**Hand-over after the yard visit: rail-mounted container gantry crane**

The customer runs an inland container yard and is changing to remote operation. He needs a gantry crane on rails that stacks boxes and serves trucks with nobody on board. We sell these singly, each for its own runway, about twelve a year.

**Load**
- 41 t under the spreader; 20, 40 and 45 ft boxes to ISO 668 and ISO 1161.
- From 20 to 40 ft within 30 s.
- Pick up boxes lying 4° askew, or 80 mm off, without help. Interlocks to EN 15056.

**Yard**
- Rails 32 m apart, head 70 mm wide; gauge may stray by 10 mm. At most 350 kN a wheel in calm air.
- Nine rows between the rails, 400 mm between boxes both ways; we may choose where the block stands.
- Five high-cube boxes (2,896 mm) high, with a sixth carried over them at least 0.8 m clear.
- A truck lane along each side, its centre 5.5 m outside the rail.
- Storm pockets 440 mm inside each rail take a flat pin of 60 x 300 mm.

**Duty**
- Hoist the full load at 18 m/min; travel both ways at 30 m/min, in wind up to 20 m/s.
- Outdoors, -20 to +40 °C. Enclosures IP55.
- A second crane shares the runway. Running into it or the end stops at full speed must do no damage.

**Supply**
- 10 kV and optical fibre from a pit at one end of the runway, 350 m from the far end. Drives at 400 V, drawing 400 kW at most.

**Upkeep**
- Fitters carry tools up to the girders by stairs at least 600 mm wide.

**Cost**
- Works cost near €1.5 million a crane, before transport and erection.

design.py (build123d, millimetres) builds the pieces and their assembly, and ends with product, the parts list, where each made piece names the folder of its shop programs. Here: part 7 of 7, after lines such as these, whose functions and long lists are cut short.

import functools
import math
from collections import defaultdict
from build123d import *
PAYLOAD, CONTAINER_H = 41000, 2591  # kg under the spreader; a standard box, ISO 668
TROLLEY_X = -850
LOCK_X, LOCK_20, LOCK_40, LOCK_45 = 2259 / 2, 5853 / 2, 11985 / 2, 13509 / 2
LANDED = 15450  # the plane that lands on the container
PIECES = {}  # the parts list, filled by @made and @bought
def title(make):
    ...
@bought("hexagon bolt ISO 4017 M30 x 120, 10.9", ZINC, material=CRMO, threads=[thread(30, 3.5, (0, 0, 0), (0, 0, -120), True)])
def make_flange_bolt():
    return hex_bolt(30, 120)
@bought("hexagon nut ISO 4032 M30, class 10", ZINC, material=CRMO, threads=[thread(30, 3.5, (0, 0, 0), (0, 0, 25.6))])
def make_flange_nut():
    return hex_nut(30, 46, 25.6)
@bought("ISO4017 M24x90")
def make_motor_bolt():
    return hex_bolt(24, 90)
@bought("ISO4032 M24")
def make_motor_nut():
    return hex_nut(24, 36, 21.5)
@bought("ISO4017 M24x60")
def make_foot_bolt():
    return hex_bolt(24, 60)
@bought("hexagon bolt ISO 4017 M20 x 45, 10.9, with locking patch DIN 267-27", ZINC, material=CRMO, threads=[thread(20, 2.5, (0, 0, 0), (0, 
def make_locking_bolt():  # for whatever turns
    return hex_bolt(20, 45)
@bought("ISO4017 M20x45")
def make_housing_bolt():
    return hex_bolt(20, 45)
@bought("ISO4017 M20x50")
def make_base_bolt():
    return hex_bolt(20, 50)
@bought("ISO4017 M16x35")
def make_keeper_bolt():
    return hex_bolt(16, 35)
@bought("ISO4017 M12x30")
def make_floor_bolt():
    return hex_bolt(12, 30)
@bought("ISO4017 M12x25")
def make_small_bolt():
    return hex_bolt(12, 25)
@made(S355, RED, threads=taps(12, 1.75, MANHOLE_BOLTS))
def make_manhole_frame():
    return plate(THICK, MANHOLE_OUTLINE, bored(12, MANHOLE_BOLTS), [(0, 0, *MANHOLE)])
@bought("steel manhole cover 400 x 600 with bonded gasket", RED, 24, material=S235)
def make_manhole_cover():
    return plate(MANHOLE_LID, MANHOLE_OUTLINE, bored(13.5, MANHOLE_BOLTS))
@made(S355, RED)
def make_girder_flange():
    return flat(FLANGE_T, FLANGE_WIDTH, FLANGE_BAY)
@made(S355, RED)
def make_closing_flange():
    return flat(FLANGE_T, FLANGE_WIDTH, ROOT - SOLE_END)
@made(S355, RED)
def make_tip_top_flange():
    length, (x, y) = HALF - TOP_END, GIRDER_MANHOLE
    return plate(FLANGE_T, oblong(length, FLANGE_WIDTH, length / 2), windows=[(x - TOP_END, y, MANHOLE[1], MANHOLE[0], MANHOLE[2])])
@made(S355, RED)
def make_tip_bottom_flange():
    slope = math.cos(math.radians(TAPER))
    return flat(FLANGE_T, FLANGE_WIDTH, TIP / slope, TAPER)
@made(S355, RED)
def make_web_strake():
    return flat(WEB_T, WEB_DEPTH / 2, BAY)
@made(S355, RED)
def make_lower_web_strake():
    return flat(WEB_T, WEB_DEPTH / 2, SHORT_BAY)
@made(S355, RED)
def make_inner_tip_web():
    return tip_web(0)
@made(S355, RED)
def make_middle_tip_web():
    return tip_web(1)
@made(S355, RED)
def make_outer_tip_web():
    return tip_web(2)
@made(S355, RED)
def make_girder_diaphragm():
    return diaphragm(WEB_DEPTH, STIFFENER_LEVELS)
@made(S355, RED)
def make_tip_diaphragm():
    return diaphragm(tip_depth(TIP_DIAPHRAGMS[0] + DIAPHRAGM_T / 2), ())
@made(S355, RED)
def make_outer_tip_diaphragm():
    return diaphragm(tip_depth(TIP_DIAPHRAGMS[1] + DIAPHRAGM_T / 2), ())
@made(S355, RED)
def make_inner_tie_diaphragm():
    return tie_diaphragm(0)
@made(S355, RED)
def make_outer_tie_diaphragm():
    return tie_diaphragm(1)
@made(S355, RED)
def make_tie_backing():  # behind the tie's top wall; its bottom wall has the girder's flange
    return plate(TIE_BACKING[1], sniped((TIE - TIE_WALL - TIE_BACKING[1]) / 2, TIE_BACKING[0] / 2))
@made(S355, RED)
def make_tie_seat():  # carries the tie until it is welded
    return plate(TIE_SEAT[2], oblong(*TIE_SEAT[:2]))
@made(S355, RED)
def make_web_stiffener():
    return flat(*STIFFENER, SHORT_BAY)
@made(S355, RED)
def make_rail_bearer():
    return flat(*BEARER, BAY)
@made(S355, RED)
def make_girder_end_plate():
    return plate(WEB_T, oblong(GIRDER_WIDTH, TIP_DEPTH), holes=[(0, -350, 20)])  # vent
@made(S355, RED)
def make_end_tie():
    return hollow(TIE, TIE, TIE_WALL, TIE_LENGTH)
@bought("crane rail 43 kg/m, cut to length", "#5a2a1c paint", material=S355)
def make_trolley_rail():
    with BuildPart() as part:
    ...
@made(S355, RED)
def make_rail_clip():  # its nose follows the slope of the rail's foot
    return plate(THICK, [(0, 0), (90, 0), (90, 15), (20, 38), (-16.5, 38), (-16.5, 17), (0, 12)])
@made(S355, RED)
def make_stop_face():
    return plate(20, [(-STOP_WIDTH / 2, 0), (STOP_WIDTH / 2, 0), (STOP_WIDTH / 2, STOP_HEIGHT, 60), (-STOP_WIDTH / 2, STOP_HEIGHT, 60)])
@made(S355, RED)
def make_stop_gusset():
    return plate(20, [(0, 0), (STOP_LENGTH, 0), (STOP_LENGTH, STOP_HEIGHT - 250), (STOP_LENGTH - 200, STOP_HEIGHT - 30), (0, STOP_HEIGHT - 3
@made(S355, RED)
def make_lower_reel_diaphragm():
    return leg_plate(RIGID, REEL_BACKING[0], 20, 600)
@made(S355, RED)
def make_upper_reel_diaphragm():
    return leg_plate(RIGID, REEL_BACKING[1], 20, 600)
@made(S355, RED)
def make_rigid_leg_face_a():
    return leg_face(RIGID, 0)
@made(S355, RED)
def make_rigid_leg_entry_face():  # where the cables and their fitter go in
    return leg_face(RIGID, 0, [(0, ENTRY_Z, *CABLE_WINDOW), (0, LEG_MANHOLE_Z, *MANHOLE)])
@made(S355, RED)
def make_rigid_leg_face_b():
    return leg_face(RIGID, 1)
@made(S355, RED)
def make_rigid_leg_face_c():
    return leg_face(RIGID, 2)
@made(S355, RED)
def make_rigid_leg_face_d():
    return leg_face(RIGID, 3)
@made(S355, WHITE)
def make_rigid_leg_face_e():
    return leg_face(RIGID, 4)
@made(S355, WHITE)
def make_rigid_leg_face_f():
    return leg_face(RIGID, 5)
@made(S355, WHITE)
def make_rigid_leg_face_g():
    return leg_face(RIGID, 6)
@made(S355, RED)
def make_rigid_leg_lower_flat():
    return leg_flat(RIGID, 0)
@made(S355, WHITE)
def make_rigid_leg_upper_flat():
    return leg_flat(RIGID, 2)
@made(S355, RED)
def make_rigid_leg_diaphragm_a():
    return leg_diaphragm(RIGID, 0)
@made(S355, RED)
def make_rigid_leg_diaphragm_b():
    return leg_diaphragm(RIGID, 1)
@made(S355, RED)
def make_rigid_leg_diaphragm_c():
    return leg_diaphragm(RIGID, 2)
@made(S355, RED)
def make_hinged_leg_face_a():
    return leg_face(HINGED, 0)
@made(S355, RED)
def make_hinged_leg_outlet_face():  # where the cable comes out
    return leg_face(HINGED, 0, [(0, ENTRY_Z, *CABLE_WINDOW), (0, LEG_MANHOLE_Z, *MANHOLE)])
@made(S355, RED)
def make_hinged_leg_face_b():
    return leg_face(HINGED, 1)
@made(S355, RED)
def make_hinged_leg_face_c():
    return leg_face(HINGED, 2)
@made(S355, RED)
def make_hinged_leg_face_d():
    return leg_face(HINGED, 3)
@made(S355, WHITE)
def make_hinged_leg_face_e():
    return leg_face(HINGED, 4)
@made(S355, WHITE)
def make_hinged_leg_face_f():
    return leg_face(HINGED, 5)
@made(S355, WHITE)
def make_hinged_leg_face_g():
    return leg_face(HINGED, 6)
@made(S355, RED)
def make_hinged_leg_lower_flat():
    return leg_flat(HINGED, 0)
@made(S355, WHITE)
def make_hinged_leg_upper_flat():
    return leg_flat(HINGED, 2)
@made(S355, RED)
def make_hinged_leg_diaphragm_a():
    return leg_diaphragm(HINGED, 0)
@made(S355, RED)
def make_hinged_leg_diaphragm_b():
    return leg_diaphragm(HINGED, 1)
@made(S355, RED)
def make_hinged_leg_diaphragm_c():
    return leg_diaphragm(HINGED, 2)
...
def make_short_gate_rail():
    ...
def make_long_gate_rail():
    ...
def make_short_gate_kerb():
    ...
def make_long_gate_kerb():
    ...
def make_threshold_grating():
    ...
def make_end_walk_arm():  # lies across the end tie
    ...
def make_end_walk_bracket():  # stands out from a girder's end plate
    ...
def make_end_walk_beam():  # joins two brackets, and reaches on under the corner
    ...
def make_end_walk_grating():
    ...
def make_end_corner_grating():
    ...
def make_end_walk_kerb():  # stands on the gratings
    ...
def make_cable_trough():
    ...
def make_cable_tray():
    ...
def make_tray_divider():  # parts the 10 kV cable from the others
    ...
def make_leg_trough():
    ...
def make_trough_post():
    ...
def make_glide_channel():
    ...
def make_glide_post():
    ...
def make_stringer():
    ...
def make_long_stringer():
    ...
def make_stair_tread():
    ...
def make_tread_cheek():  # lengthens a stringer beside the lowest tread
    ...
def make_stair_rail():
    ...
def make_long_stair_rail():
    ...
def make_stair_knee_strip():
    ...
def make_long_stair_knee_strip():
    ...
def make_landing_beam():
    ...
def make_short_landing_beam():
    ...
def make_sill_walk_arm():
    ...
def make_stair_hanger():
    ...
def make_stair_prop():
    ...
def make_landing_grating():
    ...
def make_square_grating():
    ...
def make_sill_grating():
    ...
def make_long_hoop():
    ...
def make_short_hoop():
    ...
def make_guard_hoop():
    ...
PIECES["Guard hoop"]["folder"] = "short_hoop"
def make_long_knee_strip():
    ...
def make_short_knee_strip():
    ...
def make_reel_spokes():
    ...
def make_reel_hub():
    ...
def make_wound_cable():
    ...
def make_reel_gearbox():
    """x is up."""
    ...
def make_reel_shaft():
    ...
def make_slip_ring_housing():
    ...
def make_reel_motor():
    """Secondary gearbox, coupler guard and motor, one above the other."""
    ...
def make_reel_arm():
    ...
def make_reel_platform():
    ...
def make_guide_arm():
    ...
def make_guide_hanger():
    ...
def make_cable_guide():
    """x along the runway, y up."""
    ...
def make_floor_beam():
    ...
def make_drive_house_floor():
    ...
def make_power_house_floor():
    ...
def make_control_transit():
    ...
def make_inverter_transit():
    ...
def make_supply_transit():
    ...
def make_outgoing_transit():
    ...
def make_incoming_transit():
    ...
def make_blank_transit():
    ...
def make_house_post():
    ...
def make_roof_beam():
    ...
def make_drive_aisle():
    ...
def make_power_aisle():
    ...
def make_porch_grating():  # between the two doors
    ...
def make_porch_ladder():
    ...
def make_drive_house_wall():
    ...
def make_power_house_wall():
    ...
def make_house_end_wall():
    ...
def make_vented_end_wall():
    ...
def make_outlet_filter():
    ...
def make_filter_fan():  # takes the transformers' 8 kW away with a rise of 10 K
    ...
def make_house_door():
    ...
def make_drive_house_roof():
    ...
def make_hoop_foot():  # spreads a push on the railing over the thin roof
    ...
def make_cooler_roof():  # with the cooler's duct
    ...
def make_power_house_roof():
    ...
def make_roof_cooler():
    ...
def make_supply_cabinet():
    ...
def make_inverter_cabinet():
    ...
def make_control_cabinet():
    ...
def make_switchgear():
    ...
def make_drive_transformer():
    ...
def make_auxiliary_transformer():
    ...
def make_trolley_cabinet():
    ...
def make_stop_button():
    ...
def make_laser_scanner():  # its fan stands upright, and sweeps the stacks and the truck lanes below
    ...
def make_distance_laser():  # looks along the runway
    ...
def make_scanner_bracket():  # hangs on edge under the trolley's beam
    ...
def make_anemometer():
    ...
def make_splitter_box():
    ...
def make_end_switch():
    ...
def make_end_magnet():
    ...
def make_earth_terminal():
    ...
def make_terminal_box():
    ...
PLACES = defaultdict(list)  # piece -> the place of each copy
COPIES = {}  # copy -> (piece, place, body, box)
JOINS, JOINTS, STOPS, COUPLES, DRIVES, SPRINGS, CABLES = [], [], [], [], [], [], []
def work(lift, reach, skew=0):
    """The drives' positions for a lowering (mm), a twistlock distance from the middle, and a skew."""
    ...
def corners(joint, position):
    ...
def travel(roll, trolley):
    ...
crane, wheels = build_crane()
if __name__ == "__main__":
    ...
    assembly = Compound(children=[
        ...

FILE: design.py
        *[place * make_hoist_input_shaft() for place in PLACES[make_hoist_input_shaft]],  # Hoist input shaft
        *[place * make_hoist_second_shaft() for place in PLACES[make_hoist_second_shaft]],  # Hoist second shaft
        *[place * make_hoist_third_shaft() for place in PLACES[make_hoist_third_shaft]],  # Hoist third shaft
        *[place * make_hoist_output_shaft() for place in PLACES[make_hoist_output_shaft]],  # Hoist output shaft
        *[place * make_hoist_motor() for place in PLACES[make_hoist_motor]],  # Hoist motor
        *[place * make_hoist_rotor() for place in PLACES[make_hoist_rotor]],  # Hoist rotor
        *[place * make_brake_wheel() for place in PLACES[make_brake_wheel]],  # Brake wheel
        *[place * make_gear_coupling() for place in PLACES[make_gear_coupling]],  # Gear coupling
        *[place * make_shoe_brake() for place in PLACES[make_shoe_brake]],  # Shoe brake
        *[place * make_pedestal_base() for place in PLACES[make_pedestal_base]],  # Pedestal base
        *[place * make_pedestal_upright() for place in PLACES[make_pedestal_upright]],  # Pedestal upright
        *[place * make_pedestal_gusset() for place in PLACES[make_pedestal_gusset]],  # Pedestal gusset
        *[place * make_limit_switch() for place in PLACES[make_limit_switch]],  # Limit switch
        *[place * make_limit_switch_shaft() for place in PLACES[make_limit_switch_shaft]],  # Limit switch shaft
        *[place * make_switch_coupling() for place in PLACES[make_switch_coupling]],  # Switch coupling
        *[place * make_switch_bolt() for place in PLACES[make_switch_bolt]],  # Switch bolt
        *[place * make_sheave() for place in PLACES[make_sheave]],  # Sheave
        *[place * make_sheave_inner_ring() for place in PLACES[make_sheave_inner_ring]],  # Sheave inner ring
        *[place * make_sheave_outer_ring() for place in PLACES[make_sheave_outer_ring]],  # Sheave outer ring
        *[place * make_sheave_pin() for place in PLACES[make_sheave_pin]],  # Sheave pin
        *[place * make_headblock_beam() for place in PLACES[make_headblock_beam]],  # Headblock beam
        *[place * make_headblock_tie() for place in PLACES[make_headblock_tie]],  # Headblock tie
        *[place * make_headblock_end_plate() for place in PLACES[make_headblock_end_plate]],  # Headblock end plate
        *[place * make_headblock_sole() for place in PLACES[make_headblock_sole]],  # Headblock sole
        *[place * make_headblock_deck() for place in PLACES[make_headblock_deck]],  # Headblock deck
        *[place * make_lower_sheave_cheek() for place in PLACES[make_lower_sheave_cheek]],  # Lower sheave cheek
        *[place * make_lower_rope_guard() for place in PLACES[make_lower_rope_guard]],  # Lower rope guard
        *[place * make_rope_anchor_plate() for place in PLACES[make_rope_anchor_plate]],  # Rope anchor plate
        *[place * make_turnbuckle() for place in PLACES[make_turnbuckle]],  # Turnbuckle
        *[place * make_wedge_socket() for place in PLACES[make_wedge_socket]],  # Wedge socket
        *[place * make_load_pin() for place in PLACES[make_load_pin]],  # Load pin
        *[place * make_socket_pin() for place in PLACES[make_socket_pin]],  # Socket pin
        *[place * make_socket_nut() for place in PLACES[make_socket_nut]],  # Socket nut
        *[place * make_cable_tub() for place in PLACES[make_cable_tub]],  # Cable tub
        *[place * make_tub_rim() for place in PLACES[make_tub_rim]],  # Tub rim
        *[place * make_tub_cone() for place in PLACES[make_tub_cone]],  # Tub cone
        *[place * make_junction_box() for place in PLACES[make_junction_box]],  # Junction box
        *[place * make_junction_lid() for place in PLACES[make_junction_lid]],  # Junction lid
        *[place * make_interlock_board() for place in PLACES[make_interlock_board]],  # Interlock board
        *[place * make_board_screw() for place in PLACES[make_board_screw]],  # Board screw
        *[place * make_slew_housing() for place in PLACES[make_slew_housing]],  # Slew housing
        *[place * make_slew_ring() for place in PLACES[make_slew_ring]],  # Slew ring
        *[place * make_slew_bolt() for place in PLACES[make_slew_bolt]],  # Slew bolt
        *[place * make_spreader_crown() for place in PLACES[make_spreader_crown]],  # Spreader crown
        *[place * make_crown_web() for place in PLACES[make_crown_web]],  # Crown web
        *[place * make_crown_rib() for place in PLACES[make_crown_rib]],  # Crown rib
        *[place * make_spreader_lug() for place in PLACES[make_spreader_lug]],  # Spreader lug
        *[place * make_coupling_pin() for place in PLACES[make_coupling_pin]],  # Coupling pin
        *[place * make_tunnel_flange() for place in PLACES[make_tunnel_flange]],  # Tunnel flange
        *[place * make_tunnel_web() for place in PLACES[make_tunnel_web]],  # Tunnel web
        *[place * make_mouth_saddle() for place in PLACES[make_mouth_saddle]],  # Mouth saddle
        *[place * make_top_saddle() for place in PLACES[make_top_saddle]],  # Top saddle
        *[place * make_boom_flange() for place in PLACES[make_boom_flange]],  # Boom flange
        *[place * make_boom_web() for place in PLACES[make_boom_web]],  # Boom web
        *[place * make_boom_tail() for place in PLACES[make_boom_tail]],  # Boom tail
        *[place * make_mouth_pad() for place in PLACES[make_mouth_pad]],  # Mouth pad
        *[place * make_mouth_screw() for place in PLACES[make_mouth_screw]],  # Mouth screw
        *[place * make_tail_pad() for place in PLACES[make_tail_pad]],  # Tail pad
        *[place * make_pad_screw() for place in PLACES[make_pad_screw]],  # Pad screw
        *[place * make_pad_shim() for place in PLACES[make_pad_shim]],  # Pad shim
        *[place * make_stop_bar() for place in PLACES[make_stop_bar]],  # Stop bar
        *[place * make_stop_block() for place in PLACES[make_stop_block]],  # Stop block
        *[place * make_spreader_tie() for place in PLACES[make_spreader_tie]],  # Spreader tie
        *[place * make_telescope_plate() for place in PLACES[make_telescope_plate]],  # Telescope plate
        *[place * make_rack_slipper() for place in PLACES[make_rack_slipper]],  # Rack slipper
        *[place * make_slipper_bolt() for place in PLACES[make_slipper_bolt]],  # Slipper bolt
        *[place * make_telescope_gearmotor() for place in PLACES[make_telescope_gearmotor]],  # Telescope gearmotor
        *[place * make_telescope_shaft() for place in PLACES[make_telescope_shaft]],  # Telescope shaft
        *[place * make_telescope_pinion() for place in PLACES[make_telescope_pinion]],  # Telescope pinion
        *[place * make_telescope_rack() for place in PLACES[make_telescope_rack]],  # Telescope rack
        *[place * make_rack_bolt() for place in PLACES[make_rack_bolt]],  # Rack bolt
        *[place * make_rack_lug() for place in PLACES[make_rack_lug]],  # Rack lug
        *[place * make_end_beam() for place in PLACES[make_end_beam]],  # End beam
        *[place * make_corner_back() for place in PLACES[make_corner_back]],  # Corner back
        *[place * make_corner_cheek() for place in PLACES[make_corner_cheek]],  # Corner cheek
        *[place * make_end_horn() for place in PLACES[make_end_horn]],  # End horn
        *[place * make_corner_sole() for place in PLACES[make_corner_sole]],  # Corner sole
        *[place * make_corner_rib() for place in PLACES[make_corner_rib]],  # Corner rib
        *[place * make_landing_guide() for place in PLACES[make_landing_guide]],  # Landing guide
        *[place * make_corner_shelf() for place in PLACES[make_corner_shelf]],  # Corner shelf
        *[place * make_lock_guide() for place in PLACES[make_lock_guide]],  # Lock guide
        *[place * make_thrust_washer() for place in PLACES[make_thrust_washer]],  # Thrust washer
        *[place * make_ball_seat() for place in PLACES[make_ball_seat]],  # Ball seat
        *[place * make_twistlock() for place in PLACES[make_twistlock]],  # Twistlock
        *[place * make_lock_cam() for place in PLACES[make_lock_cam]],  # Lock cam
        *[place * make_cam_spacer() for place in PLACES[make_cam_spacer]],  # Cam spacer
        *[place * make_twistlock_nut() for place in PLACES[make_twistlock_nut]],  # Twistlock nut
        *[place * make_lock_actuator() for place in PLACES[make_lock_actuator]],  # Lock actuator
        *[place * make_lock_actuator_output() for place in PLACES[make_lock_actuator_output]],  # Lock actuator output
        *[place * make_landing_pin() for place in PLACES[make_landing_pin]],  # Landing pin
        *[place * make_landing_spring() for place in PLACES[make_landing_spring]],  # Landing spring
        *[place * make_lock_blocker() for place in PLACES[make_lock_blocker]],  # Lock blocker
        *[place * make_landing_nut() for place in PLACES[make_landing_nut]],  # Landing nut
        *[place * make_landing_switch() for place in PLACES[make_landing_switch]],  # Landing switch
        *[place * make_switch_nut() for place in PLACES[make_switch_nut]],  # Switch nut
        *[place * make_walkway_arm() for place in PLACES[make_walkway_arm]],  # Walkway arm
        *[place * make_walkway_grating() for place in PLACES[make_walkway_grating]],  # Walkway grating
        *[place * make_cableway_grating() for place in PLACES[make_cableway_grating]],  # Cableway grating
        *[place * make_walkway_kerb() for place in PLACES[make_walkway_kerb]],  # Walkway kerb

        *[place * make_handrail_post() for place in PLACES[make_handrail_post]],  # Handrail post
        *[place * make_handrail_tube() for place in PLACES[make_handrail_tube]],  # Handrail tube
        *[place * make_short_gate_rail() for place in PLACES[make_short_gate_rail]],  # Short gate rail
        *[place * make_long_gate_rail() for place in PLACES[make_long_gate_rail]],  # Long gate rail
        *[place * make_short_gate_kerb() for place in PLACES[make_short_gate_kerb]],  # Short gate kerb
        *[place * make_long_gate_kerb() for place in PLACES[make_long_gate_kerb]],  # Long gate kerb
        *[place * make_threshold_grating() for place in PLACES[make_threshold_grating]],  # Threshold grating
        *[place * make_end_walk_arm() for place in PLACES[make_end_walk_arm]],  # End walk arm
        *[place * make_end_walk_bracket() for place in PLACES[make_end_walk_bracket]],  # End walk bracket
        *[place * make_end_walk_beam() for place in PLACES[make_end_walk_beam]],  # End walk beam
        *[place * make_end_walk_grating() for place in PLACES[make_end_walk_grating]],  # End walk grating
        *[place * make_end_corner_grating() for place in PLACES[make_end_corner_grating]],  # End corner grating
        *[place * make_end_walk_kerb() for place in PLACES[make_end_walk_kerb]],  # End walk kerb
        *[place * make_cable_trough() for place in PLACES[make_cable_trough]],  # Cable trough
        *[place * make_cable_tray() for place in PLACES[make_cable_tray]],  # Cable tray
        *[place * make_tray_divider() for place in PLACES[make_tray_divider]],  # Tray divider
        *[place * make_leg_trough() for place in PLACES[make_leg_trough]],  # Leg trough
        *[place * make_trough_post() for place in PLACES[make_trough_post]],  # Trough post
        *[place * make_glide_channel() for place in PLACES[make_glide_channel]],  # Glide channel
        *[place * make_glide_post() for place in PLACES[make_glide_post]],  # Glide post
        *[place * make_stringer() for place in PLACES[make_stringer]],  # Stringer
        *[place * make_long_stringer() for place in PLACES[make_long_stringer]],  # Long stringer
        *[place * make_stair_tread() for place in PLACES[make_stair_tread]],  # Stair tread
        *[place * make_tread_cheek() for place in PLACES[make_tread_cheek]],  # Tread cheek
        *[place * make_stair_rail() for place in PLACES[make_stair_rail]],  # Stair rail
        *[place * make_long_stair_rail() for place in PLACES[make_long_stair_rail]],  # Long stair rail
        *[place * make_stair_knee_strip() for place in PLACES[make_stair_knee_strip]],  # Stair knee strip
        *[place * make_long_stair_knee_strip() for place in PLACES[make_long_stair_knee_strip]],  # Long stair knee strip
        *[place * make_landing_beam() for place in PLACES[make_landing_beam]],  # Landing beam
        *[place * make_short_landing_beam() for place in PLACES[make_short_landing_beam]],  # Short landing beam
        *[place * make_sill_walk_arm() for place in PLACES[make_sill_walk_arm]],  # Sill walk arm
        *[place * make_stair_hanger() for place in PLACES[make_stair_hanger]],  # Stair hanger
        *[place * make_stair_prop() for place in PLACES[make_stair_prop]],  # Stair prop
        *[place * make_landing_grating() for place in PLACES[make_landing_grating]],  # Landing grating
        *[place * make_square_grating() for place in PLACES[make_square_grating]],  # Square grating
        *[place * make_sill_grating() for place in PLACES[make_sill_grating]],  # Sill grating
        *[place * make_long_hoop() for place in PLACES[make_long_hoop]],  # Long hoop
        *[place * make_short_hoop() for place in PLACES[make_short_hoop]],  # Short hoop
        *[place * make_guard_hoop() for place in PLACES[make_guard_hoop]],  # Guard hoop
        *[place * make_long_knee_strip() for place in PLACES[make_long_knee_strip]],  # Long knee strip
        *[place * make_short_knee_strip() for place in PLACES[make_short_knee_strip]],  # Short knee strip
        *[place * make_reel_spokes() for place in PLACES[make_reel_spokes]],  # Reel spokes
        *[place * make_reel_hub() for place in PLACES[make_reel_hub]],  # Reel hub
        *[place * make_wound_cable() for place in PLACES[make_wound_cable]],  # Wound cable
        *[place * make_reel_gearbox() for place in PLACES[make_reel_gearbox]],  # Reel gearbox
        *[place * make_reel_shaft() for place in PLACES[make_reel_shaft]],  # Reel shaft
        *[place * make_slip_ring_housing() for place in PLACES[make_slip_ring_housing]],  # Slip ring housing
        *[place * make_reel_motor() for place in PLACES[make_reel_motor]],  # Reel motor
        *[place * make_reel_arm() for place in PLACES[make_reel_arm]],  # Reel arm
        *[place * make_reel_platform() for place in PLACES[make_reel_platform]],  # Reel platform
        *[place * make_guide_arm() for place in PLACES[make_guide_arm]],  # Guide arm
        *[place * make_guide_hanger() for place in PLACES[make_guide_hanger]],  # Guide hanger
        *[place * make_cable_guide() for place in PLACES[make_cable_guide]],  # Cable guide
        *[place * make_floor_beam() for place in PLACES[make_floor_beam]],  # Floor beam
        *[place * make_drive_house_floor() for place in PLACES[make_drive_house_floor]],  # Drive house floor
        *[place * make_power_house_floor() for place in PLACES[make_power_house_floor]],  # Power house floor
        *[place * make_control_transit() for place in PLACES[make_control_transit]],  # Control transit
        *[place * make_inverter_transit() for place in PLACES[make_inverter_transit]],  # Inverter transit
        *[place * make_supply_transit() for place in PLACES[make_supply_transit]],  # Supply transit
        *[place * make_outgoing_transit() for place in PLACES[make_outgoing_transit]],  # Outgoing transit
        *[place * make_incoming_transit() for place in PLACES[make_incoming_transit]],  # Incoming transit
        *[place * make_blank_transit() for place in PLACES[make_blank_transit]],  # Blank transit
        *[place * make_house_post() for place in PLACES[make_house_post]],  # House post
        *[place * make_roof_beam() for place in PLACES[make_roof_beam]],  # Roof beam
        *[place * make_drive_aisle() for place in PLACES[make_drive_aisle]],  # Drive aisle
        *[place * make_power_aisle() for place in PLACES[make_power_aisle]],  # Power aisle
        *[place * make_porch_grating() for place in PLACES[make_porch_grating]],  # Porch grating
        *[place * make_porch_ladder() for place in PLACES[make_porch_ladder]],  # Porch ladder
        *[place * make_drive_house_wall() for place in PLACES[make_drive_house_wall]],  # Drive house wall
        *[place * make_power_house_wall() for place in PLACES[make_power_house_wall]],  # Power house wall
        *[place * make_house_end_wall() for place in PLACES[make_house_end_wall]],  # House end wall
        *[place * make_vented_end_wall() for place in PLACES[make_vented_end_wall]],  # Vented end wall
        *[place * make_outlet_filter() for place in PLACES[make_outlet_filter]],  # Outlet filter
        *[place * make_filter_fan() for place in PLACES[make_filter_fan]],  # Filter fan
        *[place * make_house_door() for place in PLACES[make_house_door]],  # House door
        *[place * make_drive_house_roof() for place in PLACES[make_drive_house_roof]],  # Drive house roof
        *[place * make_hoop_foot() for place in PLACES[make_hoop_foot]],  # Hoop foot
        *[place * make_cooler_roof() for place in PLACES[make_cooler_roof]],  # Cooler roof
        *[place * make_power_house_roof() for place in PLACES[make_power_house_roof]],  # Power house roof
        *[place * make_roof_cooler() for place in PLACES[make_roof_cooler]],  # Roof cooler
        *[place * make_supply_cabinet() for place in PLACES[make_supply_cabinet]],  # Supply cabinet
        *[place * make_inverter_cabinet() for place in PLACES[make_inverter_cabinet]],  # Inverter cabinet
        *[place * make_control_cabinet() for place in PLACES[make_control_cabinet]],  # Control cabinet
        *[place * make_switchgear() for place in PLACES[make_switchgear]],  # Switchgear
        *[place * make_drive_transformer() for place in PLACES[make_drive_transformer]],  # Drive transformer
        *[place * make_auxiliary_transformer() for place in PLACES[make_auxiliary_transformer]],  # Auxiliary transformer
        *[place * make_trolley_cabinet() for place in PLACES[make_trolley_cabinet]],  # Trolley cabinet
        *[place * make_stop_button() for place in PLACES[make_stop_button]],  # Stop button
        *[place * make_laser_scanner() for place in PLACES[make_laser_scanner]],  # Laser scanner
        *[place * make_distance_laser() for place in PLACES[make_distance_laser]],  # Distance laser
        *[place * make_scanner_bracket() for place in PLACES[make_scanner_bracket]],  # Scanner bracket
        *[place * make_anemometer() for place in PLACES[make_anemometer]],  # Anemometer
        *[place * make_splitter_box() for place in PLACES[make_splitter_box]],  # Splitter box
        *[place * make_end_switch() for place in PLACES[make_end_switch]],  # End switch
        *[place * make_end_magnet() for place in PLACES[make_end_magnet]],  # End magnet
        *[place * make_earth_terminal() for place in PLACES[make_earth_terminal]],  # Earth terminal
        *[place * make_terminal_box() for place in PLACES[make_terminal_box]],  # Terminal box
    ])
    bodies = defaultdict(list, frame=[])
    for copy, (_, _, body, _) in COPIES.items():
        bodies[body].append(copy)
    locks = [f"Twistlock-{k + 1}" for k in range(4)]
    product = {
        "name": "Rail-mounted container gantry crane, 41 t",
        "yearly": 12,

        "pieces": {title(make): PIECES[title(make)] for make in PLACES},
        "bodies": bodies, "joins": JOINS, "joints": JOINTS, "stops": STOPS, "couples": COUPLES, "drives": DRIVES, "springs": SPRINGS,
        # Supply rails
        #   10 kV, 33 A    yard -> reeling cable (with six fibres) -> slip rings -> switchgear -> both transformers
        #   400 V, 720 A   drive transformer -> two cables 3 x 185 -> regenerative supply unit, with the main contactor
        #   650 V DC, 620 A   supply unit -> fused bus links, plus and minus -> four inverter cabinets and the trolley inverter in the control cabinet
        #   400 V, 90 A    auxiliary transformer -> control cabinet -> cooler, reel motor, brakes, and the trolley's feed
        #   24 V, 40 A     a supply each in the control cabinet, the trolley cabinet and the junction box
        #   Every feeder has its breaker in the cabinet where it starts. Every power cable has an earth core, which also bridges the pivots and the hinge;
        #   the reeling cable's earth cores and both star points meet in the switchgear, which is bonded to the sill by a cable of 95 mm2.
        # Loads
        #   16 gantry motors, 22 A (44 peak): left and right inverter, 370 A -> composite cable 44 -> corner boxes -> hybrid cable 22 each, with brake and encoder cores
        #   2 hoist motors, 250 A (370 peak): an inverter each -> chain cable 48 -> trolley cabinet -> cable 44; encoders by cable 12 to the remote I/O
        #   4 hoist brakes: contactors in the trolley cabinet -> cable 16; 2 limit and overspeed switches -> cable 12 -> safety inputs
        #   2 trolley motors, 22 A: trolley inverter -> third chain cable -> trolley cabinet -> hybrid cable 22 each
        #   2 rail clamps, 2 A, and their switches: trolley cabinet -> cable 12; the trolley runs only while both report open
        #   skew and telescope motors, 4 and 11 A: basket cable 36 -> contactors in the junction box -> hybrid cable 16 each; the spreader's four cables are plugged in there
        #   4 load pins, two channels each -> cable 8 -> load limiter in the junction box -> safety bus in the basket cable -> safety PLC: no hoisting over 110 % of the rated load, no lowering with a slack rope
        #   4 twistlock motors, 9 A, and their switches, 4 landing switches: junction box and interlock board -> cable 18 -> splitter boxes -> cables 10 and 6
        #   the locks' and landing switches are read twice, by the board and by the safety remote I/O beside it; the hoist runs only if both agree
        #   reel motor, 5 A -> cable 16; filter fan, 1 A -> cable 10; guide switches, 2 scanners and anemometer -> cable 12 or 10 -> PLC inputs
        #   2 travel limit switches, two channels each -> cable 10 -> corner box or trolley cabinet -> safety inputs
        #   2 distance lasers -> cable 10 -> left corner boxes -> safety inputs: they take the torque off the gantry and let its spring brakes close 1 m before its buffers touch
        #   5 stop buttons, two channels in series -> cable 10 -> stop relays: they take the torque off all inverters and let every spring brake close
        "cables": CABLES,
        "tools": [{"on": "Spreader crown-1", "at": [TROLLEY_X, 0, LANDED], "payload_kg": PAYLOAD}],
        "carries": [{"on": locks, "newtons": round(PAYLOAD * 9.81)}],
        "rolls": {"along": [0, 1, 0], "wheels": wheels},
        # The supply is 10 kV, and 400 V is that of the drives; the houses are closed but for their IP55 filters
        "spec": {"grams": 250e6, "volts": 400, "watts": 400e3, "ip": 55},
        "order": crane.steps,
        "show": [
            {"move": travel(6000, -3000) | work(0, LOCK_20), "seconds": 1.4},
            {"move": work(LANDED - CONTAINER_H, LOCK_20, 3), "seconds": 1.3},
            {"move": corners("landing pin", LANDING_TRAVEL), "seconds": 0.1},
            {"move": corners("twistlock", 90), "seconds": 0.4},
            {"move": work(0, LOCK_20) | corners("landing pin", LANDING_CARRYING), "seconds": 1.2},
            {"move": travel(0, 22000), "seconds": 1.6},
            {"move": work(7000, LOCK_20), "seconds": 0.8},
        ],
    }
